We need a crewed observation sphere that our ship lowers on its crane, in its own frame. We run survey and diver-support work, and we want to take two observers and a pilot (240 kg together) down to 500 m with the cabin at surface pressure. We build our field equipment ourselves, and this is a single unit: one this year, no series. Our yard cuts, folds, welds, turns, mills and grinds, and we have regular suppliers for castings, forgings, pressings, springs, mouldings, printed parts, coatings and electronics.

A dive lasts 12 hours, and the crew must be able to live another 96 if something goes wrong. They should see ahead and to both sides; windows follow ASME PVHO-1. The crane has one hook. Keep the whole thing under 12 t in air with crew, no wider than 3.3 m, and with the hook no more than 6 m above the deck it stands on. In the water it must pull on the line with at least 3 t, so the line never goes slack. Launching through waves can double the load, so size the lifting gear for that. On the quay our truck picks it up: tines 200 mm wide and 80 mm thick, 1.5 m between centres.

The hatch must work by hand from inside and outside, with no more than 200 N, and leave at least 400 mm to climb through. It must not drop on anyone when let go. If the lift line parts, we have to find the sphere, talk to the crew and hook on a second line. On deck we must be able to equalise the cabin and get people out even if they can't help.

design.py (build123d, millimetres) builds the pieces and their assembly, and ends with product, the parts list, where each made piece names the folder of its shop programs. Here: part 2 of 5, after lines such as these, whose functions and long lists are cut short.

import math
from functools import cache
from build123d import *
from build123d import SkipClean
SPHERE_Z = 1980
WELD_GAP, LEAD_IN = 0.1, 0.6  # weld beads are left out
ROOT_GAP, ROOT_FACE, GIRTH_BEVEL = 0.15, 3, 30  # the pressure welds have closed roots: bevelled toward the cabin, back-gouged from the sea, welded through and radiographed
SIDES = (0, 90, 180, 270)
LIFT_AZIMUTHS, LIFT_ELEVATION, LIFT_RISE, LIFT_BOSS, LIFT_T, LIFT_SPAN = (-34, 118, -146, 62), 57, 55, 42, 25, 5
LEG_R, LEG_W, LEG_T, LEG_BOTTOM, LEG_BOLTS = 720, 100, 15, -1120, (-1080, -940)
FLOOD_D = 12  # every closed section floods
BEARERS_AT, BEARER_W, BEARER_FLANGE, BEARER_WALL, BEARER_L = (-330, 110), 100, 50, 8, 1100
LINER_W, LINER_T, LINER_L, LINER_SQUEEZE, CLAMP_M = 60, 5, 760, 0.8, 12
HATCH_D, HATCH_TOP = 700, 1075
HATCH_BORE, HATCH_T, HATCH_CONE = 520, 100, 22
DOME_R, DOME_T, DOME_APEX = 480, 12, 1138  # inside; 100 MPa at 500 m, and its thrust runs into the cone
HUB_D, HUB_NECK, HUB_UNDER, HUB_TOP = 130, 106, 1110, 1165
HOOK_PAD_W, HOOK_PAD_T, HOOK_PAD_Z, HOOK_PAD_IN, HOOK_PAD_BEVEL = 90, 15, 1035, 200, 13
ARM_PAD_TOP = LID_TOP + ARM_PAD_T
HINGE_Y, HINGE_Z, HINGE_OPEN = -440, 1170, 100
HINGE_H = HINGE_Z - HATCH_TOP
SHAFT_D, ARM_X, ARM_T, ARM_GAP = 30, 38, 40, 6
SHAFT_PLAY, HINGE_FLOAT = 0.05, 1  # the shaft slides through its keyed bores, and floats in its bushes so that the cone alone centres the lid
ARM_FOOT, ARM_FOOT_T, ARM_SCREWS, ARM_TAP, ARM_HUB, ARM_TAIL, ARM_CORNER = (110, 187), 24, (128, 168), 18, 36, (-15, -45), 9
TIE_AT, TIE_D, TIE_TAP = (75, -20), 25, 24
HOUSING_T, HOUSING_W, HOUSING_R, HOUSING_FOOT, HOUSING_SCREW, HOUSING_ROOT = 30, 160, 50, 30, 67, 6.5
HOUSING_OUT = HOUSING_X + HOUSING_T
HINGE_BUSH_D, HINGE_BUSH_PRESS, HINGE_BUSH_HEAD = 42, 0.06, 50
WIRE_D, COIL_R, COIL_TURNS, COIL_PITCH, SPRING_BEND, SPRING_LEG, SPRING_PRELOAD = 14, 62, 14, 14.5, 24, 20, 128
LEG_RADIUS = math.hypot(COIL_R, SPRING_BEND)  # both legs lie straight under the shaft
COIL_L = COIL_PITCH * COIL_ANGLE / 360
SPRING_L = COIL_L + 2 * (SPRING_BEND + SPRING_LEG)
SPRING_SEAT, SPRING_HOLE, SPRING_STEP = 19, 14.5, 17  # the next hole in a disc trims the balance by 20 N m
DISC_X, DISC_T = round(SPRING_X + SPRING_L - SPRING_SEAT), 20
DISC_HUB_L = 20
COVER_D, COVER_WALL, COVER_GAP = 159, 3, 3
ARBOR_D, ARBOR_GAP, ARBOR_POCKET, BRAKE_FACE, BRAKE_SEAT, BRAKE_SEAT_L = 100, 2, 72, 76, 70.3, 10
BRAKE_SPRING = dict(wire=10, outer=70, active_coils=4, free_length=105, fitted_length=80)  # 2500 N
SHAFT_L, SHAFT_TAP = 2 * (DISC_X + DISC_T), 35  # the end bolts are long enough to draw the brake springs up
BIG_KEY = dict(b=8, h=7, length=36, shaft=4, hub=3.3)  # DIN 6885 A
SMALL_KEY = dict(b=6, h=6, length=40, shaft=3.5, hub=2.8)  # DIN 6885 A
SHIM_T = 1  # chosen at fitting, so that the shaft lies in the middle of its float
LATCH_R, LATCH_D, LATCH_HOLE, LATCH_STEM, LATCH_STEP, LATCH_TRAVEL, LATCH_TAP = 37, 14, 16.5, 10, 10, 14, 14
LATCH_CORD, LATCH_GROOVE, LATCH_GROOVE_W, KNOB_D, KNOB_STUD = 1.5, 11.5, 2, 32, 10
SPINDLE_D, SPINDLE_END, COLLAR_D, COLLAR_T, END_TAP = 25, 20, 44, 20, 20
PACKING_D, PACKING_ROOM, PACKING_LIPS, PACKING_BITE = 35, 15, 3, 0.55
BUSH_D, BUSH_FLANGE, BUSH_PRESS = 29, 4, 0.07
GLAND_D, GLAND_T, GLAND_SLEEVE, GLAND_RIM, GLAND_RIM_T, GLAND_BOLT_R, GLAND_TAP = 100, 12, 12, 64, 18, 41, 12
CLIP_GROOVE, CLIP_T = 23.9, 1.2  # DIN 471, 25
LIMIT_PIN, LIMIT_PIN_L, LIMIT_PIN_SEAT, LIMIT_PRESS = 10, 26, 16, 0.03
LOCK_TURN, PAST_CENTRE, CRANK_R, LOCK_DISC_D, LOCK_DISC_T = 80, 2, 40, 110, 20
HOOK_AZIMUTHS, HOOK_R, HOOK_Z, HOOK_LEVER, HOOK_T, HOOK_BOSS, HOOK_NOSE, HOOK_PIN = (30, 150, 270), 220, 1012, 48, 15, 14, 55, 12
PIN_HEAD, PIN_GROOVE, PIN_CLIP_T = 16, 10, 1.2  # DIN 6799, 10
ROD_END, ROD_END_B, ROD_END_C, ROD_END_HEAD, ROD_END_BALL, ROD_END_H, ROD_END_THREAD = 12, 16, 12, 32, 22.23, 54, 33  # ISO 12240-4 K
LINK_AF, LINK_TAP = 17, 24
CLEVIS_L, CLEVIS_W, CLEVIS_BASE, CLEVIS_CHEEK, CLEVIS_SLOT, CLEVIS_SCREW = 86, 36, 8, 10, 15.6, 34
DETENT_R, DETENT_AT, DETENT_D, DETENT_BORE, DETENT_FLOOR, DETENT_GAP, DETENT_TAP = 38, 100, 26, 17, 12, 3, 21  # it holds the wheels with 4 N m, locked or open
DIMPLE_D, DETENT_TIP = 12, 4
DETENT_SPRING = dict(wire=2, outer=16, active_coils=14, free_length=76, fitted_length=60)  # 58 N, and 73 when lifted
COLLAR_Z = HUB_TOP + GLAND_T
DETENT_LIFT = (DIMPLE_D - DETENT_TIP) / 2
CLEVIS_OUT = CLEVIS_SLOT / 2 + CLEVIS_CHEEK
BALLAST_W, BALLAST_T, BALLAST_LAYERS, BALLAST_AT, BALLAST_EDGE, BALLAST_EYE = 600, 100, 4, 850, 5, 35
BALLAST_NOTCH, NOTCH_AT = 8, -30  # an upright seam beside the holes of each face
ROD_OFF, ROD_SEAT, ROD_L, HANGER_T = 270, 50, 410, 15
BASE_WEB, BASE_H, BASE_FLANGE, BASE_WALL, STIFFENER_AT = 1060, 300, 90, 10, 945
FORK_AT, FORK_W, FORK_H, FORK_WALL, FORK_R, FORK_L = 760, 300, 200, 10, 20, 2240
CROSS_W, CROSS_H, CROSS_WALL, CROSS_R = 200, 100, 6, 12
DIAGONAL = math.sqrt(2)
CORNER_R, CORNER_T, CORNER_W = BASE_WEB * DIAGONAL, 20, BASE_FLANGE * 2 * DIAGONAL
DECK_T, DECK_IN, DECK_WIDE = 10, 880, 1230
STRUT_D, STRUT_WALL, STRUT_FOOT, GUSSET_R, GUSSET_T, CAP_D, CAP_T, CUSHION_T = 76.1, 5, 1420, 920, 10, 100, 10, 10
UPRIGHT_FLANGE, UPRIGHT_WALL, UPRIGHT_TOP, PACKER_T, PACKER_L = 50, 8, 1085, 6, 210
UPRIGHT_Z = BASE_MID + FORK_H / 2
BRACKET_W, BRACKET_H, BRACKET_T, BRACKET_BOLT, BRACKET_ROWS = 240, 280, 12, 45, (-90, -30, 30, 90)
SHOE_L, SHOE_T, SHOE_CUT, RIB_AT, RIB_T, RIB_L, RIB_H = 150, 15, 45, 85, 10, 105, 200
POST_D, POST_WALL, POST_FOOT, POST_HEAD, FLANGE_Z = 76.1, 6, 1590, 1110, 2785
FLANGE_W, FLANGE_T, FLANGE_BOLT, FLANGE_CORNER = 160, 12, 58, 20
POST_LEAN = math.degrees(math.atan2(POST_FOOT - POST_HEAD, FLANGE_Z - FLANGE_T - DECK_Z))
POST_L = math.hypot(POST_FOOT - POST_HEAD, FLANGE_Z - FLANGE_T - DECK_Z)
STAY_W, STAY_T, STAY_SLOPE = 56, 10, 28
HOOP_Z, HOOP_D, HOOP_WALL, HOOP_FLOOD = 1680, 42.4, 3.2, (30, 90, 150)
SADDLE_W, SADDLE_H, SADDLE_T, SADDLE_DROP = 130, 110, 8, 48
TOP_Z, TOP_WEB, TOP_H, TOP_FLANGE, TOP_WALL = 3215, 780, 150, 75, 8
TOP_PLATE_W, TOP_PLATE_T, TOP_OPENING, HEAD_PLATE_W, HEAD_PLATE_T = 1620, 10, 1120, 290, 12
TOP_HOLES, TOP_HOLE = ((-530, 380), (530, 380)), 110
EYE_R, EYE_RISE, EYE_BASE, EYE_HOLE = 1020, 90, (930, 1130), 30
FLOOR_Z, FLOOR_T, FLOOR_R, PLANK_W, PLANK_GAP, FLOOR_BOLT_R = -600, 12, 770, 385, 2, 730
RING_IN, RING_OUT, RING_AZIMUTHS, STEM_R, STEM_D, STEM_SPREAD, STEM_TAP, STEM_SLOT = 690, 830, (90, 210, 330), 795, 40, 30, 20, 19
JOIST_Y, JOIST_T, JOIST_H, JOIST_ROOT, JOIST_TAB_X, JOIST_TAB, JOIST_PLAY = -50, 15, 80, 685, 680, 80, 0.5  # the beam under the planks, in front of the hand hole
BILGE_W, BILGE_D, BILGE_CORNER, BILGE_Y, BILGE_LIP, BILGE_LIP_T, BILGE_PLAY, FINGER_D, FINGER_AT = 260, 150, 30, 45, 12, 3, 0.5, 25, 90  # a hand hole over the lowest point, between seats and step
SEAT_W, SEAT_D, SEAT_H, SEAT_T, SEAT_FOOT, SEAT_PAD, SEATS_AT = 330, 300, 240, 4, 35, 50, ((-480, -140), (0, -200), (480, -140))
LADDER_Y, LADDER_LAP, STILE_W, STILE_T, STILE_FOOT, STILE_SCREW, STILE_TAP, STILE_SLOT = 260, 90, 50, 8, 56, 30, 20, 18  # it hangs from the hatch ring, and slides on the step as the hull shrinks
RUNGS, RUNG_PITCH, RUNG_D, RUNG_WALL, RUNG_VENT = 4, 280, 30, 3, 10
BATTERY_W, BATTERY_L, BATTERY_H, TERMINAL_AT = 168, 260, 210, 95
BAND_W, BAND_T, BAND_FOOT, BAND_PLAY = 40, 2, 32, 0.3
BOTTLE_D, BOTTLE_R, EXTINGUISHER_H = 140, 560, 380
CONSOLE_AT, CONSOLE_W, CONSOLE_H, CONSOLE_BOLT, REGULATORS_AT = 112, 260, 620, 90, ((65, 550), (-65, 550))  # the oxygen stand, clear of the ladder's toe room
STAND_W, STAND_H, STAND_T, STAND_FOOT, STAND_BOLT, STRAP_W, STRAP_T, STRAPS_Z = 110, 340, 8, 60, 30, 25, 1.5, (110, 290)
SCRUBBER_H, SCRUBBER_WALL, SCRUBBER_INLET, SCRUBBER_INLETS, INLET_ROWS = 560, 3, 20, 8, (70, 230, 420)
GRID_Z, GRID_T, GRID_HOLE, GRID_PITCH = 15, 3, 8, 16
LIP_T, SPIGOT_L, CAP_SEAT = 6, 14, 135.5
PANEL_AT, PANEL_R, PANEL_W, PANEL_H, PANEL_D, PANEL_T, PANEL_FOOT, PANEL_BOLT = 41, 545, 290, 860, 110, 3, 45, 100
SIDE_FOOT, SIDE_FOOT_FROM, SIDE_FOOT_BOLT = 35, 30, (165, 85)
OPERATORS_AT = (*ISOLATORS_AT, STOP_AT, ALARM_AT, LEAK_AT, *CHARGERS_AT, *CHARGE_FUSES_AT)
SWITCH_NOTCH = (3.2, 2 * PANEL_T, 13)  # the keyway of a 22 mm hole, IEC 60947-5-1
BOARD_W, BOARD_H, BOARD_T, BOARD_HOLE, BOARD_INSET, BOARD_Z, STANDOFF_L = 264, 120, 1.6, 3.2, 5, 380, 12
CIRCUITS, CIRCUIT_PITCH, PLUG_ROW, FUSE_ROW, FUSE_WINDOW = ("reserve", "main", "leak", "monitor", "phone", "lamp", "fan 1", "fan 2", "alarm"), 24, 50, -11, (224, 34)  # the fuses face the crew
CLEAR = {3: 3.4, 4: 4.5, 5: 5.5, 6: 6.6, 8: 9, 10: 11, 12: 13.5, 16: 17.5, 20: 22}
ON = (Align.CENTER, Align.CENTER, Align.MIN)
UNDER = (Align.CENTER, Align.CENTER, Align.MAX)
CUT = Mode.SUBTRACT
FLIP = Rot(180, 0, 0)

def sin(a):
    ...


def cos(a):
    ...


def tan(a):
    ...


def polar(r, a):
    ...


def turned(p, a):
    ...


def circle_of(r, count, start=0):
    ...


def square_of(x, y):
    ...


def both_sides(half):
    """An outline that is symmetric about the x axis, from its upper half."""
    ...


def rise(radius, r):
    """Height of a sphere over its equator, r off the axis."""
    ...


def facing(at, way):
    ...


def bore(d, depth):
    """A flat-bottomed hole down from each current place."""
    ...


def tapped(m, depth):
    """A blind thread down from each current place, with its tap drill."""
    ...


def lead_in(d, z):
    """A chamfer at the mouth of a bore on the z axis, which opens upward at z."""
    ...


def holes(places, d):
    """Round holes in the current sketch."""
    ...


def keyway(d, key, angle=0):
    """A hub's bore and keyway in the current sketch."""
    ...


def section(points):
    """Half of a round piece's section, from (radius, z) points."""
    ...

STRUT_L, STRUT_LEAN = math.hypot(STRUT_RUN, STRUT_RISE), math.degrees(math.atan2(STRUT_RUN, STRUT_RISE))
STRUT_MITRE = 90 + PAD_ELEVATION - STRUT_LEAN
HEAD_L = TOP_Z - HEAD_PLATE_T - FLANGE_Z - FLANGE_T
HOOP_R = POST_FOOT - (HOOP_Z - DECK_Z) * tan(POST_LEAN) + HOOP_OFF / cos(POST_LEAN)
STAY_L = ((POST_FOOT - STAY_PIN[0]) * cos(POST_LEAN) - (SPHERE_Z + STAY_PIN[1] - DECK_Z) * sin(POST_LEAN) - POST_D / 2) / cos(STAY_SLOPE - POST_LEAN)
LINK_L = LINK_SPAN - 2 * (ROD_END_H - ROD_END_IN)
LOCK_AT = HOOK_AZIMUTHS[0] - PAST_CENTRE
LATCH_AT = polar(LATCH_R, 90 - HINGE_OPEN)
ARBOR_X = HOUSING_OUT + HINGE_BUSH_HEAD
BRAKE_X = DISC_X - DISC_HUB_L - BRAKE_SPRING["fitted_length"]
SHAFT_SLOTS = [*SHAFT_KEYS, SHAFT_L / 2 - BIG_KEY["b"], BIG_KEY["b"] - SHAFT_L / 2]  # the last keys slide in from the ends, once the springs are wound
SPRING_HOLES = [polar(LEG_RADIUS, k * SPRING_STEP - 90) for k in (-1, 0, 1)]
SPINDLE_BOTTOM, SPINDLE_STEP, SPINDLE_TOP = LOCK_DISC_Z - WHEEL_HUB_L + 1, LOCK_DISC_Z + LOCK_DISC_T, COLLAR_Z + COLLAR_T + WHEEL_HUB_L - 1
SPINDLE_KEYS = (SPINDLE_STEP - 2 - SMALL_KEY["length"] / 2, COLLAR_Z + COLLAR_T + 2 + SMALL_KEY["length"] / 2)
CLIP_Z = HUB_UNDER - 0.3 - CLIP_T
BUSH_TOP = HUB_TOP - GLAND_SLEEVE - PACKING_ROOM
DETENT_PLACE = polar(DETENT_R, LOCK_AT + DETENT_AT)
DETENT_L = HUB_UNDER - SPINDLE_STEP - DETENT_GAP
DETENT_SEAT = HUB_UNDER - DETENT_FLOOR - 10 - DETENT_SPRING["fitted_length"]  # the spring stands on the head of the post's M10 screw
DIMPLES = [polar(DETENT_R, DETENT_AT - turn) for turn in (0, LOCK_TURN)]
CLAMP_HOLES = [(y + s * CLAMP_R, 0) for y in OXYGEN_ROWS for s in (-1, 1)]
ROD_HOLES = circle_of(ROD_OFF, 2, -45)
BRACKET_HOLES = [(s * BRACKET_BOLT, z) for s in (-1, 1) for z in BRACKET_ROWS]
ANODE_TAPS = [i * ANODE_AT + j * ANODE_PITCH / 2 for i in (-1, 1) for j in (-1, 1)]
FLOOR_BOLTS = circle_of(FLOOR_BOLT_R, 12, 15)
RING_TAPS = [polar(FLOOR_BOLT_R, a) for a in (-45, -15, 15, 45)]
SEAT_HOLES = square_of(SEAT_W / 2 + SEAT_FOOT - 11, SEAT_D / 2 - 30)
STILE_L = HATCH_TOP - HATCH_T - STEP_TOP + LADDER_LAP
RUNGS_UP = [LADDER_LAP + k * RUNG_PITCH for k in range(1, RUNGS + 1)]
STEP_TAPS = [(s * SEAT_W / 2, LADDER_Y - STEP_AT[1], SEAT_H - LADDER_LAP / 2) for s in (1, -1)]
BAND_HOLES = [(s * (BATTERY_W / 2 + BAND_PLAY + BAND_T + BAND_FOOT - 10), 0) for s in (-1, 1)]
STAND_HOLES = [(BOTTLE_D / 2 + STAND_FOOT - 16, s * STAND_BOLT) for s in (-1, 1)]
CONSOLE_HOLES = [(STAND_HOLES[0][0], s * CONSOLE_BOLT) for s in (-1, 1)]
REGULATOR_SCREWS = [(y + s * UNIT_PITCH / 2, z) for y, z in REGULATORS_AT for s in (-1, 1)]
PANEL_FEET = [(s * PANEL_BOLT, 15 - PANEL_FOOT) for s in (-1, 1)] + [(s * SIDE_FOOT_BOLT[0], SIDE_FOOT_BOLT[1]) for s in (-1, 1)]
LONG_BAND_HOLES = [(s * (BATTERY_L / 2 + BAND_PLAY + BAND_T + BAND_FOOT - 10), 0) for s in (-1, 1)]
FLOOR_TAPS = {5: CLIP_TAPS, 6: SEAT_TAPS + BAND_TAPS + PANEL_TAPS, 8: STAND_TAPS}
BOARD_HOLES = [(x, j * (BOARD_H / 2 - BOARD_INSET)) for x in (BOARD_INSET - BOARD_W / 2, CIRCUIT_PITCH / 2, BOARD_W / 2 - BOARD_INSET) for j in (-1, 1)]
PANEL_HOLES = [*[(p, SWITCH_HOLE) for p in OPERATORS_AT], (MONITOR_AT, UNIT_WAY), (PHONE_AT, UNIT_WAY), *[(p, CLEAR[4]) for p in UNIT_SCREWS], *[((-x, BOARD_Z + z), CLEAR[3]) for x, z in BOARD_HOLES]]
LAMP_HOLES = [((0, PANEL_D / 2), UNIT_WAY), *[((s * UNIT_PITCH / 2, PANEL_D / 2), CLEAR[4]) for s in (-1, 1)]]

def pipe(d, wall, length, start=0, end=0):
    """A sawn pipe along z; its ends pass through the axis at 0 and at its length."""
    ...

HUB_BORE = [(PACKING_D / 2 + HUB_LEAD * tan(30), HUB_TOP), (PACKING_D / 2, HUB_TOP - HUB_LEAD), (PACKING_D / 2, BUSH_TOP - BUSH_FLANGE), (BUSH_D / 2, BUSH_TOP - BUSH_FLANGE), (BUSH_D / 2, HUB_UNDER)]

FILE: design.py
HUB_ROOT = round(DOME_APEX - DOME_R + rise(DOME_R + DOME_T, HUB_D / 2)) - ROOT_FACE
HUB_OUTSIDE = [(HUB_NECK / 2, HUB_UNDER), (HUB_NECK / 2, HUB_ROOT - (HUB_D - HUB_NECK) / 2), (HUB_D / 2, HUB_ROOT), (HUB_D / 2, HUB_TOP)]
GLAND_BOLTS = circle_of(GLAND_BOLT_R, 4, 45)


def make_lid_hub():
    with BuildPart() as hub:
        revolve(section([*HUB_OUTSIDE, *HUB_BORE]), Axis.Z)
        with Locations(*[(*p, HUB_TOP) for p in GLAND_BOLTS]):
            tapped(6, GLAND_TAP)
        with Locations(Pos(*DETENT_PLACE, HUB_UNDER) * FLIP):
            tapped(10, DETENT_TAP)
    return hub.part


ARM_SOLE = ARM_PAD_TOP + SHIM_T - HINGE_Z
ARM_OUTLINE = [(ARM_FOOT[0], ARM_SOLE), (ARM_FOOT[1], ARM_SOLE), (ARM_FOOT[1], ARM_SOLE + ARM_FOOT_T), (ARM_FOOT[0], ARM_SOLE + ARM_FOOT_T), (LATCH_R, ARM_HUB),
               *[turned((u, -HINGE_H), -HINGE_OPEN) for u in ARM_TAIL[::-1]], (-ARM_HUB, -ARM_HUB), (LATCH_R, -ARM_HUB)]


def make_hinge_arm():
    """Its tail lands on the shelf when the lid is open."""
    with BuildPart() as arm:
        with BuildSketch() as outline:
            Polygon(*ARM_OUTLINE, align=None)
            fillet([v for v in outline.vertices() if v.Y > ARM_SOLE + 1], ARM_CORNER)
            keyway(SHAFT_D, BIG_KEY, 90)
            holes([LATCH_AT], LATCH_STEM + 0.5)
            holes([TIE_AT], CLEAR[10])
        extrude(amount=ARM_T)
        lead_in(SHAFT_D, ARM_T)
        with Locations((*LATCH_AT, ARM_T)):
            bore(LATCH_D, ARM_T - LATCH_STEP)
            lead_in(LATCH_D, 0)
        with Locations(*[facing((u, ARM_SOLE + ARM_FOOT_T, ARM_T / 2), (0, 1, 0)) for u in ARM_SCREWS]):
            bore(CLEAR[12], ARM_FOOT_T)
    return arm.part


def make_arm_tie():
    with BuildPart() as tie:
        Cylinder(TIE_D / 2, 2 * ARM_X, align=ON)
        with Locations(Pos(0, 0, 2 * ARM_X), FLIP):
            tapped(10, TIE_TAP)
    return tie.part


def make_arm_shim():
    with BuildPart() as shim:
        with BuildSketch():
            with Locations((0, sum(ARM_FOOT) / 2)):
                Rectangle(ARM_T, ARM_FOOT[1] - ARM_FOOT[0])
            holes([(0, u) for u in ARM_SCREWS], CLEAR[12])
        extrude(amount=SHIM_T)
    return shim.part


BOLT_R, BOLT_TIP, BOLT_GROOVE_Z = LATCH_D / 2 - 0.05, 1 - ARM_T - ARM_GAP, -LATCH_STEP - 5
BOLT_OUTSIDE = [(LATCH_STEM / 2, LATCH_TRAVEL), (LATCH_STEM / 2, -LATCH_STEP), (BOLT_R, -LATCH_STEP), (BOLT_R, BOLT_TIP + 1.5), (BOLT_R - 1.5, BOLT_TIP)]


def make_latch_bolt():
    """Drawn back, from the arm's inner face. It slides into the housing to hold the raised lid; an O-ring's drag keeps it at either end."""
    with BuildPart() as bolt:
        with BuildSketch(Plane.XZ):
            Polygon((0, LATCH_TRAVEL), (0, BOLT_TIP), *BOLT_OUTSIDE[::-1], align=None)
            with Locations((LATCH_GROOVE / 2, BOLT_GROOVE_Z)):
                Rectangle(BOLT_R, LATCH_GROOVE_W, align=(Align.MIN, Align.CENTER), mode=CUT)
        revolve(axis=Axis.Z)
        with Locations((0, 0, LATCH_TRAVEL)):
            tapped(6, LATCH_TAP)
    return bolt.part


def make_hinge_housing():
    """The bush goes in from the top face, which looks toward the spring."""
    with BuildPart() as housing:
        with BuildSketch() as outline:
            with Locations((0, -HINGE_H)):
                Rectangle(HOUSING_W, HOUSING_FOOT, align=(Align.CENTER, Align.MIN))
                Rectangle(2 * HOUSING_R, HINGE_H, align=(Align.CENTER, Align.MIN))
            Circle(HOUSING_R)
            fillet([v for v in outline.vertices() if v.Y < -1 and abs(v.X) < HOUSING_SCREW], HOUSING_ROOT)
            Circle(HINGE_BUSH_D / 2, mode=CUT)
            holes([(0, LATCH_R)], LATCH_HOLE)
            holes([(0, -LEG_RADIUS)], SPRING_HOLE)
        extrude(amount=HOUSING_T)
        lead_in(HINGE_BUSH_D, HOUSING_T)
        with Locations(*[facing((s * HOUSING_SCREW, HOUSING_FOOT - HINGE_H, HOUSING_T / 2), (0, 1, 0)) for s in (-1, 1)]):
            bore(CLEAR[12], HOUSING_FOOT)
    return housing.part


def key_slots(key, d, places):
    """Keyways in a shaft along z, on its +x side."""
    with BuildSketch(Plane.YZ.offset(d / 2 - key["shaft"]), mode=Mode.PRIVATE) as slots:
        with Locations(*[(0, z) for z in places]):
            SlotOverall(key["length"], key["b"], rotation=90)
    return slots.sketch


def make_hinge_shaft():
    with BuildPart() as shaft:
        Cylinder((SHAFT_D - SHAFT_PLAY) / 2, SHAFT_L)
        chamfer(shaft.edges().filter_by(GeomType.CIRCLE), 1)
        extrude(key_slots(BIG_KEY, SHAFT_D, SHAFT_SLOTS), BIG_KEY["h"], mode=CUT)
        with Locations(facing((0, 0, SHAFT_L / 2), (0, 0, 1)), facing((0, 0, -SHAFT_L / 2), (0, 0, -1))):
            tapped(12, SHAFT_TAP)
    return shaft.part


SLEEVE_BORE = SHAFT_D + 0.2


def bore_profile(d, top, bottom):
    """A turned bore with a lead-in at its top."""
    return [(d / 2 + LEAD_IN, top), (d / 2, top - LEAD_IN), (d / 2, bottom)]


HINGE_BUSH_L, HINGE_EYE, HINGE_BUSH_R = HOUSING_T + ARM_GAP - HINGE_FLOAT, SHAFT_D + 2 * HINGE_FLOAT, (HINGE_BUSH_D + HINGE_BUSH_PRESS) / 2
HINGE_BUSH_SPIGOT = [(HINGE_BUSH_D / 2 - 0.5, -HINGE_BUSH_L), (HINGE_BUSH_R, 1 - HINGE_BUSH_L), (HINGE_BUSH_R, 0)]
HINGE_BUSH_RIM = [(ARBOR_D / 2, 0), (ARBOR_D / 2, HINGE_BUSH_HEAD - 1), (ARBOR_D / 2 - 1, HINGE_BUSH_HEAD)]


def make_hinge_bush():
    """A loose eye that runs in sea water. Its head carries the coil's standing end, and is the brake's face."""
    with BuildPart() as bush:
        revolve(section([*HINGE_BUSH_SPIGOT, *HINGE_BUSH_RIM, *bore_profile(HINGE_EYE, HINGE_BUSH_HEAD, -HINGE_BUSH_L)]), Axis.Z)
    return bush.part


ARBOR_L, ARBOR_FLOOR = DISC_X - ARBOR_GAP - ARBOR_X, BRAKE_X - ARBOR_X
ARBOR_OUTSIDE = [(ARBOR_D / 2 - 1, 0), (ARBOR_D / 2, 1), (ARBOR_D / 2, ARBOR_L)]
ARBOR_INSIDE = [*bore_profile(ARBOR_POCKET, ARBOR_L, ARBOR_FLOOR + BRAKE_SEAT_L + 1), (BRAKE_SEAT / 2, ARBOR_FLOOR + BRAKE_SEAT_L), (BRAKE_SEAT / 2, ARBOR_FLOOR)]  # it centres the spring's end coil
ARBOR_NOSE = [(BRAKE_FACE / 2, 0), (BRAKE_FACE / 2, ARBOR_GAP), (SLEEVE_BORE / 2 + LEAD_IN, ARBOR_GAP), (SLEEVE_BORE / 2, ARBOR_GAP + LEAD_IN), (SLEEVE_BORE / 2, ARBOR_FLOOR)]


def make_spring_arbor():
    """It guides the coil and slides on its key. The spring in its pocket presses its rim on the bush, which brakes the lid."""
    with BuildPart() as arbor:
        revolve(section([*ARBOR_OUTSIDE, *ARBOR_INSIDE, *ARBOR_NOSE[::-1]]), Axis.Z)
        with BuildSketch():
            Rectangle(BIG_KEY["b"], SHAFT_D / 2 + BIG_KEY["hub"], align=(Align.CENTER, Align.MIN))
        extrude(amount=ARBOR_FLOOR, mode=CUT)
    return arbor.part


def coil_spring(spring):
    """A compression spring as fitted, drawn as a plain tube"""
    with BuildPart() as coil:
        with BuildSketch():
            Circle(spring["outer"] / 2)
            Circle(spring["outer"] / 2 - spring["wire"], mode=CUT)
        extrude(amount=spring["fitted_length"])
    return coil.part


def make_brake_spring():
    return coil_spring(BRAKE_SPRING)


def torsion_spring(hand):
    """About z; its legs point along the shaft, on the -y side."""
    with BuildPart() as spring:
        start = SPRING_LEG + SPRING_BEND
        with BuildSketch(Plane.XZ):  # the turns of the coil are drawn as one plain ring
            with Locations((COIL_R, SPRING_L / 2)):
                SlotOverall(COIL_L + WIRE_D, WIRE_D, rotation=90)
        revolve(axis=Axis.Z)
        for tip, up in ((0, 1), (SPRING_L, -1)):
            along = Vector(*polar(1, spring_heading(hand * up)))
            with BuildLine(Plane(origin=(0, -LEG_RADIUS, tip), x_dir=along, z_dir=along.cross(Vector(0, 0, up)))) as path:
                Line((0, 0), (0, SPRING_LEG))
                RadiusArc((0, SPRING_LEG), (SPRING_BEND, start), SPRING_BEND)
            with BuildSketch(Plane(origin=(0, -LEG_RADIUS, tip))):
                Circle(WIRE_D / 2 - 0.02)
            sweep(path=path.line)
    return spring.part


def spring_heading(hand):
    """The way in which a leg bends over into the coil."""
    return 90 - hand * math.degrees(math.atan2(COIL_R, SPRING_BEND))


def make_right_spring():
    return torsion_spring(-1)  # wound left-hand, so that the closing lid winds it tighter


def make_left_spring():
    return torsion_spring(1)


DISC_D, DISC_HUB_R = COVER_D - 2 * COVER_WALL - 0.4, ARBOR_POCKET / 2 - 0.2
DISC_HUB = [(DISC_HUB_R - 1, -DISC_HUB_L), (DISC_HUB_R, 1 - DISC_HUB_L), (DISC_HUB_R, 0)]
DISC_BORE = [(r, -z) for r, z in bore_profile(SHAFT_D, DISC_HUB_L, -DISC_T)]


def make_spring_disc():
    """The two spare holes take the winding spanner, and the hose that rinses the spring."""
    with BuildPart() as disc:
        revolve(section([*DISC_HUB, (DISC_D / 2, 0), (DISC_D / 2, DISC_T), *DISC_BORE[::-1]]), Axis.Z)
        with BuildSketch():
            Rectangle(BIG_KEY["b"], SHAFT_D / 2 + BIG_KEY["hub"], align=(Align.CENTER, Align.MIN))
            with Locations(*SPRING_HOLES):
                Circle(SPRING_HOLE / 2)
        extrude(amount=DISC_T + DISC_HUB_L, both=True, mode=CUT)
    return disc.part


COVER_X = HOUSING_OUT + COVER_GAP
COVER_L = DISC_X + DISC_T - 2 * COVER_WALL - COVER_X


def make_spring_cover():
    return pipe(COVER_D, COVER_WALL, COVER_L)


# Lock

RUNNING_BORE = SPINDLE_D + 0.06
BUSH_R, BUSH_BORE = (BUSH_D + BUSH_PRESS) / 2, RUNNING_BORE + BUSH_PRESS  # the bore closes as the bush is pressed in
BUSH_OUTSIDE = [(BUSH_D / 2 - 0.5, HUB_UNDER), (BUSH_R, HUB_UNDER + 1), (BUSH_R, BUSH_TOP - BUSH_FLANGE), (PACKING_D / 2 - 0.1, BUSH_TOP - BUSH_FLANGE), (PACKING_D / 2 - 0.1, BUSH_TOP)]


def make_spindle_bush():
    with BuildPart() as bush:
        revolve(section([(BUSH_BORE / 2, BUSH_TOP), (BUSH_BORE / 2, HUB_UNDER), *BUSH_OUTSIDE]), Axis.Z)
    return bush.part


GLAND_SLEEVE_OUT = [(PACKING_D / 2 - 0.55, -GLAND_SLEEVE), (PACKING_D / 2 - 0.05, 0.5 - GLAND_SLEEVE), (PACKING_D / 2 - 0.05, 0), (GLAND_D / 2, 0), (GLAND_D / 2, GLAND_T)]
GLAND_RECESS = COLLAR_D + 2


def make_gland():
    """It holds the packing down and bears the spindle's collar; the spindle's limit pin runs in the gap of its rim."""
    with BuildPart() as gland:
        revolve(section([(RUNNING_BORE / 2, GLAND_T), (RUNNING_BORE / 2, -GLAND_SLEEVE), *GLAND_SLEEVE_OUT]), Axis.Z)
        with BuildSketch(Plane.XY.offset(GLAND_T)):
            Circle(GLAND_RIM / 2)
            Circle(GLAND_RECESS / 2, mode=CUT)
            Polygon((0, 0), polar(GLAND_D, LOCK_AT), polar(GLAND_D, LOCK_AT + LOCK_TURN), align=None, mode=CUT)
            for angle in (LOCK_AT, LOCK_AT + LOCK_TURN):
                Rectangle(GLAND_D, LIMIT_PIN, rotation=angle, align=(Align.MIN, Align.CENTER), mode=CUT)
        extrude(amount=GLAND_RIM_T)
        with Locations(*[(*p, GLAND_T) for p in GLAND_BOLTS]):
            bore(CLEAR[6], GLAND_T)
    return gland.part


END_R = SPINDLE_END / 2 - 0.02
SPINDLE_LOW = [(END_R - 1, SPINDLE_BOTTOM), (END_R, SPINDLE_BOTTOM + 1), (END_R, SPINDLE_STEP), (SPINDLE_D / 2 - 1, SPINDLE_STEP), (SPINDLE_D / 2, SPINDLE_STEP + 3), (SPINDLE_D / 2, COLLAR_Z), (COLLAR_D / 2, COLLAR_Z), (COLLAR_D / 2, COLLAR_Z + COLLAR_T)]
SPINDLE_HIGH = [(END_R - 1, SPINDLE_TOP), (END_R, SPINDLE_TOP - 1), (END_R, COLLAR_Z + COLLAR_T), (COLLAR_D / 2, COLLAR_Z + COLLAR_T)]
LIMIT_Z = COLLAR_Z + COLLAR_T / 2


def make_spindle():
    with BuildPart() as spindle:
        revolve(section([(0, SPINDLE_TOP), (0, SPINDLE_BOTTOM), *SPINDLE_LOW, *SPINDLE_HIGH[-2::-1]]), Axis.Z)
        revolve(section([(CLIP_GROOVE / 2, CLIP_Z), (SPINDLE_D, CLIP_Z), (SPINDLE_D, CLIP_Z + CLIP_T + 0.1), (CLIP_GROOVE / 2, CLIP_Z + CLIP_T + 0.1)]), Axis.Z, mode=CUT)
        extrude(key_slots(SMALL_KEY, SPINDLE_END, SPINDLE_KEYS), SMALL_KEY["h"], mode=CUT)
        with Locations(facing((COLLAR_D / 2, 0, LIMIT_Z), (1, 0, 0))):
            bore(LIMIT_PIN - LIMIT_PRESS, LIMIT_PIN_SEAT)
        with Locations(facing((0, 0, SPINDLE_TOP), (0, 0, 1)), facing((0, 0, SPINDLE_BOTTOM), (0, 0, -1))):
            tapped(8, END_TAP)
    return spindle.part


def make_lock_disc():
    with BuildPart() as disc:
        with BuildSketch():
            Circle(LOCK_DISC_D / 2)
            keyway(SPINDLE_END, SMALL_KEY)
            holes(circle_of(CRANK_R, 3), ROD_END)
        extrude(amount=LOCK_DISC_T)
        lead_in(SPINDLE_END, LOCK_DISC_T)
        with Locations(*[(*p, LOCK_DISC_T) for p in DIMPLES]):
            Cone(DETENT_TIP / 2, DIMPLE_D / 2, DETENT_LIFT, align=UNDER, mode=CUT)
            bore(DETENT_TIP, LOCK_DISC_T)
    return disc.part


def make_detent_post():
    """It hangs from the hub by a screw in its floor, which is at z = 0."""
    with BuildPart() as post:
        revolve(section([(CLEAR[10] / 2, DETENT_FLOOR), (CLEAR[10] / 2, 0), (DETENT_D / 2, 0), (DETENT_D / 2, DETENT_L), *bore_profile(DETENT_BORE, DETENT_L, DETENT_FLOOR)]), Axis.Z)
    return post.part


PLUNGER_R, PLUNGER_L = DETENT_BORE / 2 - 0.04, DETENT_SEAT - SPINDLE_STEP + DETENT_LIFT
PLUNGER_OUTSIDE = [(DETENT_TIP / 2, 0), (PLUNGER_R, PLUNGER_R - DETENT_TIP / 2), (PLUNGER_R, PLUNGER_L)]


def make_detent_plunger():
    """Its cone sits in a dimple of the lock disc, so that the wheels stay as they are set, even when the sea has taken the load off the hooks."""
    with BuildPart() as plunger:
        revolve(section([(0, PLUNGER_L), (0, 0), *PLUNGER_OUTSIDE]), Axis.Z)
    return plunger.part


def make_detent_spring():
    return coil_spring(DETENT_SPRING)


def make_lock_link():
    """Tapped right-hand at one end and left-hand at the other: turning it takes up wear."""
    with BuildPart() as link:
        with BuildSketch():
            RegularPolygon(LINK_AF / 2, 6, major_radius=False)
        extrude(amount=LINK_L)
        with Locations(facing((0, 0, LINK_L), (0, 0, 1)), facing((0, 0, 0), (0, 0, -1))):
            tapped(ROD_END, LINK_TAP)
    return link.part


HOOK_CATCH = HATCH_TOP - HATCH_T - HOOK_Z - 0.2  # the seals lift the lid by this, and the links pull it down as they pass centre
HOOK_PLAY = 0.08


def make_hook():
    """About its pivot: x is away from the spindle, y is up. The nose lies under the hatch ring."""
    heel = -HOOK_LEVER - HOOK_BOSS
    with BuildPart() as hook:
        with BuildSketch() as outline:
            Polygon((-HOOK_BOSS, 0), (-HOOK_BOSS, heel), (HOOK_BOSS, heel), (HOOK_NOSE, HOOK_CATCH - 12), (HOOK_NOSE, HOOK_CATCH), (2 * HOOK_BOSS, HOOK_CATCH), (HOOK_BOSS, 0), align=None)
            fillet([v for v in outline.vertices() if v.Y < 0], 4)
            Circle(HOOK_BOSS)
            Circle(HOOK_PIN / 2, mode=CUT)
            holes([(0, -HOOK_LEVER)], ROD_END)
        extrude(amount=HOOK_T)
    return hook.part


CLEVIS_PIN_Z = HOOK_PAD_Z - HOOK_Z
CLEVIS_H = CLEVIS_PIN_Z + HOOK_BOSS


def make_hook_clevis():
    with BuildPart() as clevis:
        Box(CLEVIS_L, CLEVIS_W, CLEVIS_BASE, align=ON)
        with Locations(*[(s * (CLEVIS_SLOT + CLEVIS_CHEEK) / 2, 0) for s in (-1, 1)]):
            Box(CLEVIS_CHEEK, CLEVIS_W, CLEVIS_H, align=ON)
        with Locations(facing((CLEVIS_OUT, 0, CLEVIS_PIN_Z), (1, 0, 0))):
            bore(HOOK_PIN, 2 * CLEVIS_OUT)
        with Locations(*[(s * CLEVIS_SCREW, 0, CLEVIS_BASE) for s in (-1, 1)]):
            bore(CLEAR[8], CLEVIS_BASE)
    return clevis.part


PIN_R, PIN_GROOVE_Z = (HOOK_PIN - HOOK_PLAY) / 2, 2 * CLEVIS_OUT + 0.3
PIN_OUTSIDE = [(PIN_R - 0.5, PIN_GROOVE_Z + 4.5), (PIN_R, PIN_GROOVE_Z + 4), (PIN_R, 0), (PIN_HEAD / 2, 0), (PIN_HEAD / 2, -3)]
PIN_GROOVE_W = PIN_CLIP_T + 0.05


def make_hook_pin():
    with BuildPart() as pin:
        with BuildSketch(Plane.XZ):
            Polygon((0, -3), (0, PIN_OUTSIDE[0][1]), *PIN_OUTSIDE, align=None)
            with Locations((PIN_GROOVE / 2, PIN_GROOVE_Z)):
                Rectangle(PIN_R, PIN_GROOVE_W, align=(Align.MIN, Align.MIN), mode=CUT)
        revolve(axis=Axis.Z)
    return pin.part


# Ballast and base frame

BALLAST_EYES = [(*polar(BALLAST_W / 2, a), a) for a in SIDES]
BALLAST_NOTCHES = [turned((BALLAST_W / 2, NOTCH_AT), a) for a in SIDES]


def ballast(lowest):
    with BuildPart() as plate:
        Box(BALLAST_W, BALLAST_W, BALLAST_T, align=ON)
        chamfer(plate.edges().group_by(Axis.Z)[-1], BALLAST_EDGE)
        with BuildSketch():
            with Locations(*BALLAST_NOTCHES):
                RegularPolygon(BALLAST_NOTCH, 4)
        extrude(amount=BALLAST_T, mode=CUT)
        with Locations(*[facing((x, y, BALLAST_T / 2), polar(1, a)) for x, y, a in BALLAST_EYES]):
            tapped(20, BALLAST_EYE)  # for eye bolts
        with Locations(*[(*p, BALLAST_T) for p in ROD_HOLES]):
            bore(20 if lowest else CLEAR[20], BALLAST_T)
    return plate.part


def make_ballast_plate():
    return ballast(False)


def make_ballast_sole():
    return ballast(True)


def corner_outline(inner, inner_half, widest):
    """A plate that fills a corner of the base out to the flange tips; x runs along the diagonal."""
    tip = (BASE_WEB + BASE_FLANGE) * DIAGONAL
    return both_sides([(inner, inner_half), (widest, tip - widest), (CORNER_R, CORNER_W / 2)])


def make_ballast_hanger():
    with BuildPart() as hanger:
        with BuildSketch():
            centre = BALLAST_AT * DIAGONAL
            Polygon(*corner_outline(centre - ROD_OFF, ROD_OFF, centre + ROD_OFF / 2), align=None)
            holes([(centre + x, y) for x, y in ROD_HOLES], CLEAR[20])
        extrude(amount=HANGER_T)
    return hanger.part


def channel(height, flange, wall, length, bevel):
    """A rolled channel along x with its back on z = 0, sawn to its length at the back."""
    with BuildPart() as beam:
        with BuildSketch(Plane.YZ):
            Rectangle(height, flange, align=(Align.CENTER, Align.MIN))
            with Locations((0, wall)):
                Rectangle(height - 2 * wall, flange, align=(Align.CENTER, Align.MIN), mode=CUT)
        extrude(amount=length / 2 + flange, both=True)
        for s in (-1, 1):
            split(bisect_by=Plane(origin=(s * length / 2, 0, 0), z_dir=(s * cos(bevel), 0, sin(bevel))), keep=Keep.BOTTOM)
    return beam.part


POCKET_W, POCKET_H, POCKET_R = FORK_W + 2 * WELD_GAP, FORK_H + 2 * WELD_GAP, FORK_R + WELD_GAP


def make_front_beam():
    with BuildPart() as beam:
        add(channel(BASE_H, BASE_FLANGE, BASE_WALL, 2 * BASE_WEB, 45))
        with BuildSketch():
            with Locations((-FORK_AT, 0), (FORK_AT, 0)):
                RectangleRounded(POCKET_W, POCKET_H, POCKET_R)
        extrude(amount=BASE_WALL, mode=CUT)
    return beam.part


SIDE_BEAM_HOLES = [(s * BALLAST_AT, -BASE_H / 2, BALLAST_AT + ROD_OFF - BASE_WEB) for s in (-1, 1)]


def make_side_beam():
    with BuildPart() as beam:
        add(channel(BASE_H, BASE_FLANGE, BASE_WALL, 2 * BASE_WEB, 45))
        with Locations(*[facing(p, (0, -1, 0)) for p in SIDE_BEAM_HOLES]):
            bore(CLEAR[20], BASE_WALL)
    return beam.part


def box_tube(w, h, wall, r, length):
    with BuildPart() as tube:
        with BuildSketch(Plane.YZ):
            RectangleRounded(w, h, r)
            RectangleRounded(w - 2 * wall, h - 2 * wall, r - wall, mode=CUT)
        extrude(amount=length / 2, both=True)
    return tube.part


def make_fork_pocket():
    with BuildPart() as pocket:
        add(box_tube(FORK_W, FORK_H, FORK_WALL, FORK_R, FORK_L))
        with Locations(*[facing((x, FORK_W / 2, 0), (0, 1, 0)) for x in ANODE_TAPS]):
            bore(10, FORK_WALL)
    return pocket.part


CROSS_L = 2 * FORK_AT - FORK_W


def make_cross_beam():
    with BuildPart() as beam:
        add(box_tube(CROSS_W, CROSS_H, CROSS_WALL, CROSS_R, CROSS_L))
        Hole(FLOOD_D / 2)
    return beam.part


def make_stiffener():
    with BuildPart() as plate:
        with BuildSketch() as outline:
            Rectangle(BASE_FLANGE - BASE_WALL - 5, BASE_H - 2 * BASE_WALL - WELD_GAP, align=(Align.MIN, Align.CENTER))
            chamfer(outline.vertices().group_by(Axis.X)[0], BASE_WALL)
        extrude(amount=BASE_WALL)
    return plate.part


def make_corner_plate():
    with BuildPart() as plate:
        with BuildSketch():
            Rectangle(CORNER_W, BASE_H)
            holes(BRACKET_HOLES, 12)
        extrude(amount=CORNER_T)
    return plate.part


def make_deck_plate():
    with BuildPart() as plate:
        with BuildSketch():
            Polygon(*corner_outline(DECK_IN, STRUT_D, DECK_WIDE), align=None)
            holes([(STRUT_FOOT, 0)], FLOOD_D)
        extrude(amount=DECK_T)
    return plate.part


def make_strut():
    return pipe(STRUT_D, STRUT_WALL, STRUT_L, -STRUT_LEAN, STRUT_MITRE)


def make_strut_gusset():
    toe = STRUT_FOOT - STRUT_D / 2 / cos(STRUT_LEAN) - GUSSET_R
    with BuildPart() as gusset:
        with BuildSketch():
            Polygon((0, 0), (toe - GUSSET_T * tan(STRUT_LEAN), 0), (toe - GUSSET_T * tan(STRUT_LEAN), GUSSET_T), (GUSSET_T, (toe - GUSSET_T) / tan(STRUT_LEAN)), (0, (toe - GUSSET_T) / tan(STRUT_LEAN)), align=None)
        extrude(amount=GUSSET_T)
    return gusset.part


def make_strut_cap():
    with BuildPart() as cap:
        Cylinder(CAP_D / 2, CAP_T, align=ON)
    return cap.part


def make_strut_cushion():
    with BuildPart() as cushion:
        Cylinder(CAP_D / 2 - 2, CUSHION_T, align=ON)
    return cushion.part


UPRIGHT_L = UPRIGHT_TOP - UPRIGHT_Z
UPRIGHT_HOLES = [(SPHERE_Z + z - UPRIGHT_Z - UPRIGHT_L / 2, 0) for z in LEG_BOLTS]


def make_upright():
    with BuildPart() as upright:
        add(channel(LEG_W, UPRIGHT_FLANGE, UPRIGHT_WALL, UPRIGHT_L, 0))
        with Locations(*UPRIGHT_HOLES):
            Hole(CLEAR[16] / 2)
    return upright.part


def make_leg_packer():
    """Its thickness is chosen at fitting, to take up what the two weldments are off."""
    with BuildPart() as pad:
        with BuildSketch():
            RectangleRounded(LEG_W - 4, PACKER_L, 5)
            holes([(0, z - sum(LEG_BOLTS) / 2) for z in LEG_BOLTS], CLEAR[16])
        extrude(amount=PACKER_T)
    return pad.part


def make_bottle_bearer():
    """It lies across the cross beams, and the oxygen cylinders hang under it."""
    with BuildPart() as bearer:
        add(channel(BEARER_W, BEARER_FLANGE, BEARER_WALL, BEARER_L, 0))
        with Locations(*CLAMP_HOLES):
            Hole(CLEAR[CLAMP_M] / 2)
    return bearer.part


def make_bottle_liner():
    with BuildPart() as liner:
        with BuildSketch():
            Rectangle(LINER_L, LINER_W)
            holes(CLAMP_HOLES, CLEAR[CLAMP_M])
        extrude(amount=LINER_T)
    return liner.part


# Posts, guard and top frame


def make_bracket_back():
    with BuildPart() as plate:
        with BuildSketch():
            Rectangle(BRACKET_W, BRACKET_H + BASE_WALL)
            holes(BRACKET_HOLES, CLEAR[12])
        extrude(amount=BRACKET_T)
    return plate.part


def make_post_shoe():
    with BuildPart() as shoe:
        with BuildSketch() as outline:
            Rectangle(SHOE_L, BRACKET_W, align=(Align.MIN, Align.CENTER))
            chamfer(outline.vertices().group_by(Axis.X)[-1], SHOE_CUT)
            holes([(POST_FOOT - CORNER_R - CORNER_T, 0)], 2 * FLOOD_D)
        extrude(amount=SHOE_T)
    return shoe.part


def make_bracket_rib():
    with BuildPart() as rib:
        with BuildSketch():
            Polygon((0, 0), (0, -RIB_H), (RIB_T, -RIB_H), (RIB_L, -RIB_T), (RIB_L, 0), align=None)
        extrude(amount=RIB_T)
    return rib.part


def make_post():
    return pipe(POST_D, POST_WALL, POST_L, -POST_LEAN, -POST_LEAN)


def make_post_head():
    return pipe(POST_D, POST_WALL, HEAD_L)


def make_post_flange():
    with BuildPart() as flange:
        with BuildSketch():
            RectangleRounded(FLANGE_W, FLANGE_W, FLANGE_CORNER)
            holes(square_of(FLANGE_BOLT, FLANGE_BOLT), CLEAR[12])
            Circle(FLOOD_D, mode=CUT)
        extrude(amount=FLANGE_T)
    return flange.part

def make_stay():
    """About its bolt; the far end is cut to the lean of the post."""
    skew = STAY_W / 2 * tan(STAY_SLOPE - POST_LEAN)
    with BuildPart() as stay:
        with BuildSketch():
            Polygon((0, -STAY_W / 2), (STAY_L - skew, -STAY_W / 2), (STAY_L + skew, STAY_W / 2), (0, STAY_W / 2), align=None)
            Circle(STAY_W / 2)
            Circle(CLEAR[16] / 2, mode=CUT)
        extrude(amount=STAY_T)
    return stay.part


def make_hoop_half():
    with BuildPart() as hoop:
        with BuildSketch(Plane.XZ):
            with Locations((HOOP_R, 0)):
                Circle(HOOP_D / 2)
                Circle(HOOP_D / 2 - HOOP_WALL, mode=CUT)
        revolve(axis=Axis.Z, revolution_arc=180)
        with Locations(*[facing((*polar(HOOP_R, a), -HOOP_D / 2), (0, 0, -1)) for a in HOOP_FLOOD]):
            bore(FLOOD_D / 2, HOOP_D / 2)
    return hoop.part


U_BOLT_R = POST_D / 2 + 5


def make_hoop_saddle():
    with BuildPart() as saddle:
        with BuildSketch():
            with Locations((0, -SADDLE_DROP / 2)):
                RectangleRounded(SADDLE_W, SADDLE_H, SADDLE_T)
            holes([(s * U_BOLT_R, -SADDLE_DROP) for s in (-1, 1)], CLEAR[10])
        extrude(amount=SADDLE_T)
    return saddle.part


def make_top_beam():
    return channel(TOP_H, TOP_FLANGE, TOP_WALL, 2 * TOP_WEB, -45)


def make_top_plate():
    with BuildPart() as plate:
        with BuildSketch():
            RectangleRounded(TOP_PLATE_W, TOP_PLATE_W, TOP_PLATE_T)
            Circle(TOP_OPENING / 2, mode=CUT)
            holes(TOP_HOLES, TOP_HOLE)
        extrude(amount=TOP_PLATE_T)
    return plate.part


def make_head_plate():
    with BuildPart() as plate:
        with BuildSketch():
            RectangleRounded(HEAD_PLATE_W, HEAD_PLATE_W, HEAD_PLATE_T)
        extrude(amount=HEAD_PLATE_T)
    return plate.part


def make_pad_eye():
    """About its hole; the base runs out over the corner of the beams."""
    with BuildPart() as eye:
        with BuildSketch():
            with BuildLine():
                top = CenterArc((0, 0), LIFT_BOSS, 40, 105)
                inner, outer = (r - EYE_R for r in EYE_BASE)
                Polyline(top @ 1, (inner, TOP_PLATE_T - EYE_RISE), (inner, -EYE_RISE), (outer, -EYE_RISE), (outer, TOP_PLATE_T - EYE_RISE), top @ 0)
            make_face()
            Circle(EYE_HOLE / 2, mode=CUT)
        extrude(amount=LIFT_T)
    return eye.part


# Cabin


def make_ring_segment():
    """A third of the equipment ring. It slides on the stems in radial slots as the hull shrinks."""
    with BuildPart() as segment:
        with BuildSketch():
            Circle(RING_OUT)
            Circle(RING_IN, mode=CUT)
            Polygon((0, 0), polar(3 * RING_OUT, -59.5), polar(3 * RING_OUT, 59.5), align=None, mode=Mode.INTERSECT)
            with PolarLocations(STEM_R, 2, -STEM_SPREAD, 4 * STEM_SPREAD):
                SlotOverall(STEM_SLOT, CLEAR[10], mode=CUT)
            holes(RING_TAPS, 8)
        extrude(amount=FLOOR_T)
    return segment.part


def make_floor_beam():
    """It stands on edge and carries the planks. Its two tabs lie on the equipment ring, in slots of the side planks."""
    inner, outer, top = JOIST_TAB_X - JOIST_TAB / 2, JOIST_TAB_X + JOIST_TAB / 2, FLOOR_T - JOIST_PLAY
    half = [(inner, 0), (inner, top), (outer, top), (outer, 0), (JOIST_ROOT, 0), (JOIST_ROOT - JOIST_H, -JOIST_H)]
    with BuildPart() as beam:
        with BuildSketch():
            Polygon(*[(-x, y) for x, y in half], *half[::-1], align=None)
        extrude(amount=JOIST_T)
    return beam.part


def on_plank(k, points):
    return [p for p in points if (k - 2) * PLANK_W < p[0] < (k - 1) * PLANK_W]


def plank(k):
    """The floor in four planks, each narrow enough for the hatch."""
    with BuildPart() as board:
        with BuildSketch():
            Circle(FLOOR_R)
            with Locations(((k - 1.5) * PLANK_W, 0)):
                Rectangle(PLANK_W - PLANK_GAP, 2 * FLOOR_R + 10, mode=Mode.INTERSECT)
            with Locations((0, BILGE_Y)):
                RectangleRounded(BILGE_W, BILGE_D, BILGE_CORNER, mode=CUT)
            with Locations((-JOIST_TAB_X, JOIST_Y), (JOIST_TAB_X, JOIST_Y)):
                Rectangle(JOIST_TAB + 2 * JOIST_PLAY, JOIST_T + 2 * JOIST_PLAY, mode=CUT)
            holes(on_plank(k, FLOOR_BOLTS), CLEAR[8])
            for m, places in FLOOR_TAPS.items():
                holes(on_plank(k, places), m)
        extrude(amount=FLOOR_T)
    return board.part


def make_left_side_plank():
    return plank(0)


def make_left_plank():
    return plank(1)


def make_right_plank():
    return plank(2)


def make_right_side_plank():
    return plank(3)


BILGE_FINGERS = [(s * FINGER_AT, 0) for s in (-1, 1)]


def make_bilge_cover():
    """It lifts out by hand, to sponge the bilge dry, try the float and look at the shell."""
    with BuildPart() as cover:
        for out, bottom, t in ((-BILGE_PLAY, 0, FLOOR_T), (BILGE_LIP, FLOOR_T, BILGE_LIP_T)):
            with BuildSketch(Plane.XY.offset(bottom)):
                RectangleRounded(BILGE_W + 2 * out, BILGE_D + 2 * out, BILGE_CORNER + out)
                holes(BILGE_FINGERS, FINGER_D)
            extrude(amount=t)
    return cover.part


def folded(corners, t):
    """A strip's section from the corners of its middle line; the inside radius of each bend is 1.5 thicknesses."""
    with BuildLine(mode=Mode.PRIVATE) as middle:
        FilletPolyline(*corners, radius=2 * t)
    with BuildSketch(mode=Mode.PRIVATE) as strip:
        trace(middle.line, t)
    return strip.sketch


def hat_line(w, h, t, foot):
    """The middle line of a hat section, w by h outside, with feet that stand out by foot."""
    half = [(w / 2 + foot, t / 2), (w / 2 - t / 2, t / 2), (w / 2 - t / 2, h - t / 2)]
    return [(-x, z) for x, z in half] + half[::-1]


SEAT_LINE = hat_line(SEAT_W, SEAT_H, SEAT_T, SEAT_FOOT)
BAND_LINE = hat_line(BATTERY_W + 2 * (BAND_PLAY + BAND_T), BATTERY_H + BAND_T, BAND_T, BAND_FOOT)
LONG_BAND_LINE = hat_line(BATTERY_L + 2 * (BAND_PLAY + BAND_T), BATTERY_H + 2 * BAND_T, BAND_T, BAND_FOOT)
STAND_LINE = [(BOTTLE_D / 2 + STAND_FOOT, STAND_T / 2), (BOTTLE_D / 2 + STAND_T / 2, STAND_T / 2), (BOTTLE_D / 2 + STAND_T / 2, STAND_H)]


def bent_strip(line, t, width, screws, m=6):
    with BuildPart() as strip:
        extrude(Plane.XZ * folded(line, t), width / 2, both=True)
        with Locations(*[(*p, t) for p in screws]):
            bore(CLEAR[m], t)
    return strip.part


def make_seat():
    return bent_strip(SEAT_LINE, SEAT_T, SEAT_D, SEAT_HOLES)


def make_step():
    with BuildPart() as step:
        add(make_seat())
        with Locations(*[facing(p, (p[0], 0, 0)) for p in STEP_TAPS]):
            bore(6, SEAT_T)
    return step.part


STILE_LINE = [(-STILE_FOOT, STILE_L - STILE_T / 2), (0, STILE_L - STILE_T / 2), (0, 0)]


def make_ladder_stile():
    """Its head is turned inward, toward -x."""
    with BuildPart() as stile:
        extrude(Plane.XZ * folded(STILE_LINE, STILE_T), STILE_W / 2, both=True)
        with BuildSketch(Plane.YZ):
            with Locations((0, LADDER_LAP / 2)):
                SlotOverall(STILE_SLOT, CLEAR[6], rotation=90)
            with Locations(*[(0, z) for z in RUNGS_UP]):
                Circle(RUNG_VENT / 2)
        extrude(amount=STILE_T, both=True, mode=CUT)
        with Locations((-STILE_SCREW, 0, STILE_L)):
            bore(CLEAR[8], STILE_T)
    return stile.part


def make_ladder_rung():
    return pipe(RUNG_D, RUNG_WALL, SEAT_W)


def make_battery_band():
    return bent_strip(BAND_LINE, BAND_T, BAND_W, BAND_HOLES)


def make_long_band():
    return bent_strip(LONG_BAND_LINE, BAND_T, BAND_W, LONG_BAND_HOLES)


def make_bottle_stand():
    return bent_strip(STAND_LINE, STAND_T, STAND_W, STAND_HOLES, 8)


CONSOLE_LINE = [*STAND_LINE[:2], (STAND_LINE[1][0], CONSOLE_H)]


def make_oxygen_stand():
    with BuildPart() as stand:
        add(bent_strip(CONSOLE_LINE, STAND_T, CONSOLE_W, CONSOLE_HOLES, 8))
        with Locations(*[facing((BOTTLE_D / 2, *p), (-1, 0, 0)) for p in REGULATOR_SCREWS]):
            bore(CLEAR[4], STAND_T)
    return stand.part


PANEL_LINE = [(-PANEL_FOOT, PANEL_T / 2), (PANEL_T / 2, PANEL_T / 2), (PANEL_T / 2, PANEL_H - PANEL_T / 2), (PANEL_D, PANEL_H - PANEL_T / 2)]
PANEL_SIDES = [(s * (PANEL_W - PANEL_T) / 2, y) for s, y in ((-1, PANEL_D), (-1, PANEL_T / 2), (1, PANEL_T / 2), (1, PANEL_D))]
PANEL_FACE, PANEL_INSET = PANEL_W - 6 * PANEL_T, 4 * PANEL_T


def make_panel():
    """Its face is at y = 0 and looks toward -y; it is open toward the shell."""
    with BuildPart() as panel:
        extrude(Plane.YZ * folded(PANEL_LINE, PANEL_T), PANEL_FACE / 2, both=True)
        extrude(Plane.XY.offset(PANEL_H / 2) * folded(PANEL_SIDES, PANEL_T), PANEL_H / 2 - PANEL_INSET, both=True)
        for s in (-1, 1):
            side = s * (PANEL_W - PANEL_T) / 2
            foot = [(side, 2 * PANEL_INSET), (side, PANEL_T / 2), (s * (PANEL_W / 2 + SIDE_FOOT), PANEL_T / 2)]
            extrude(Plane.XZ.offset(-SIDE_FOOT_FROM) * folded(foot, PANEL_T), PANEL_D - SIDE_FOOT_FROM, dir=(0, 1, 0))
        for (x, z), d in PANEL_HOLES:
            with Locations(facing((x, 0, z), (0, -1, 0))):
                bore(d, PANEL_T)
        with Locations(*[(x, 0, z) for x, z in OPERATORS_AT]):
            Box(*SWITCH_NOTCH, align=ON, mode=CUT)
        with BuildSketch(Plane.XZ):
            with Locations((0, BOARD_Z + FUSE_ROW)):
                RectangleRounded(*FUSE_WINDOW, PANEL_T)
        extrude(amount=-PANEL_T, mode=CUT)
        for p, d, z in [(p, d, PANEL_H) for p, d in LAMP_HOLES] + [(p, CLEAR[6], PANEL_T) for p in PANEL_FEET]:
            with Locations((*p, z)):
                bore(d, PANEL_T)
    return panel.part


def make_board():
    with BuildPart() as board:
        with BuildSketch():
            Rectangle(BOARD_W, BOARD_H)
            holes(BOARD_HOLES, BOARD_HOLE)
        extrude(amount=BOARD_T)
    return board.part


SCRUBBER_AIR = [(360 * (k + 0.5) / SCRUBBER_INLETS, z) for z in INLET_ROWS for k in range(SCRUBBER_INLETS)]
SCRUBBER_SCREWS = [(a, SCRUBBER_H - SPIGOT_L / 2) for a in (90, 270)]


def make_scrubber_can():
    with BuildPart() as can:
        add(pipe(BOTTLE_D, SCRUBBER_WALL, SCRUBBER_H))
        with Locations((0, 0, SCRUBBER_H)):
            bore(CAP_SEAT, SPIGOT_L + 1)
        Cylinder(CAP_SEAT / 2, GRID_Z + GRID_T, align=ON, mode=CUT)
        for places, d in ((SCRUBBER_AIR, SCRUBBER_INLET), (SCRUBBER_SCREWS, CLEAR[5])):
            with Locations(*[facing((*polar(BOTTLE_D / 2, a), z), polar(1, a)) for a, z in places]):
                bore(d, 2 * SCRUBBER_WALL)
    return can.part


def make_scrubber_grid():
    with BuildPart() as grid:
        with BuildSketch():
            Circle(CAP_SEAT / 2 - 0.2)
            holes([p for k in (1, 2, 3) for p in circle_of(k * GRID_PITCH, 6 * k)] + [(0, 0)], GRID_HOLE)
        extrude(amount=GRID_T)
    return grid.part


CAP_SPIGOT = CAP_SEAT / 2 - 0.15
CAP_OUTSIDE = [(CAP_SPIGOT - 1, -SPIGOT_L), (CAP_SPIGOT, 1 - SPIGOT_L), (CAP_SPIGOT, 0), (BOTTLE_D / 2, 0), (BOTTLE_D / 2, LIP_T)]
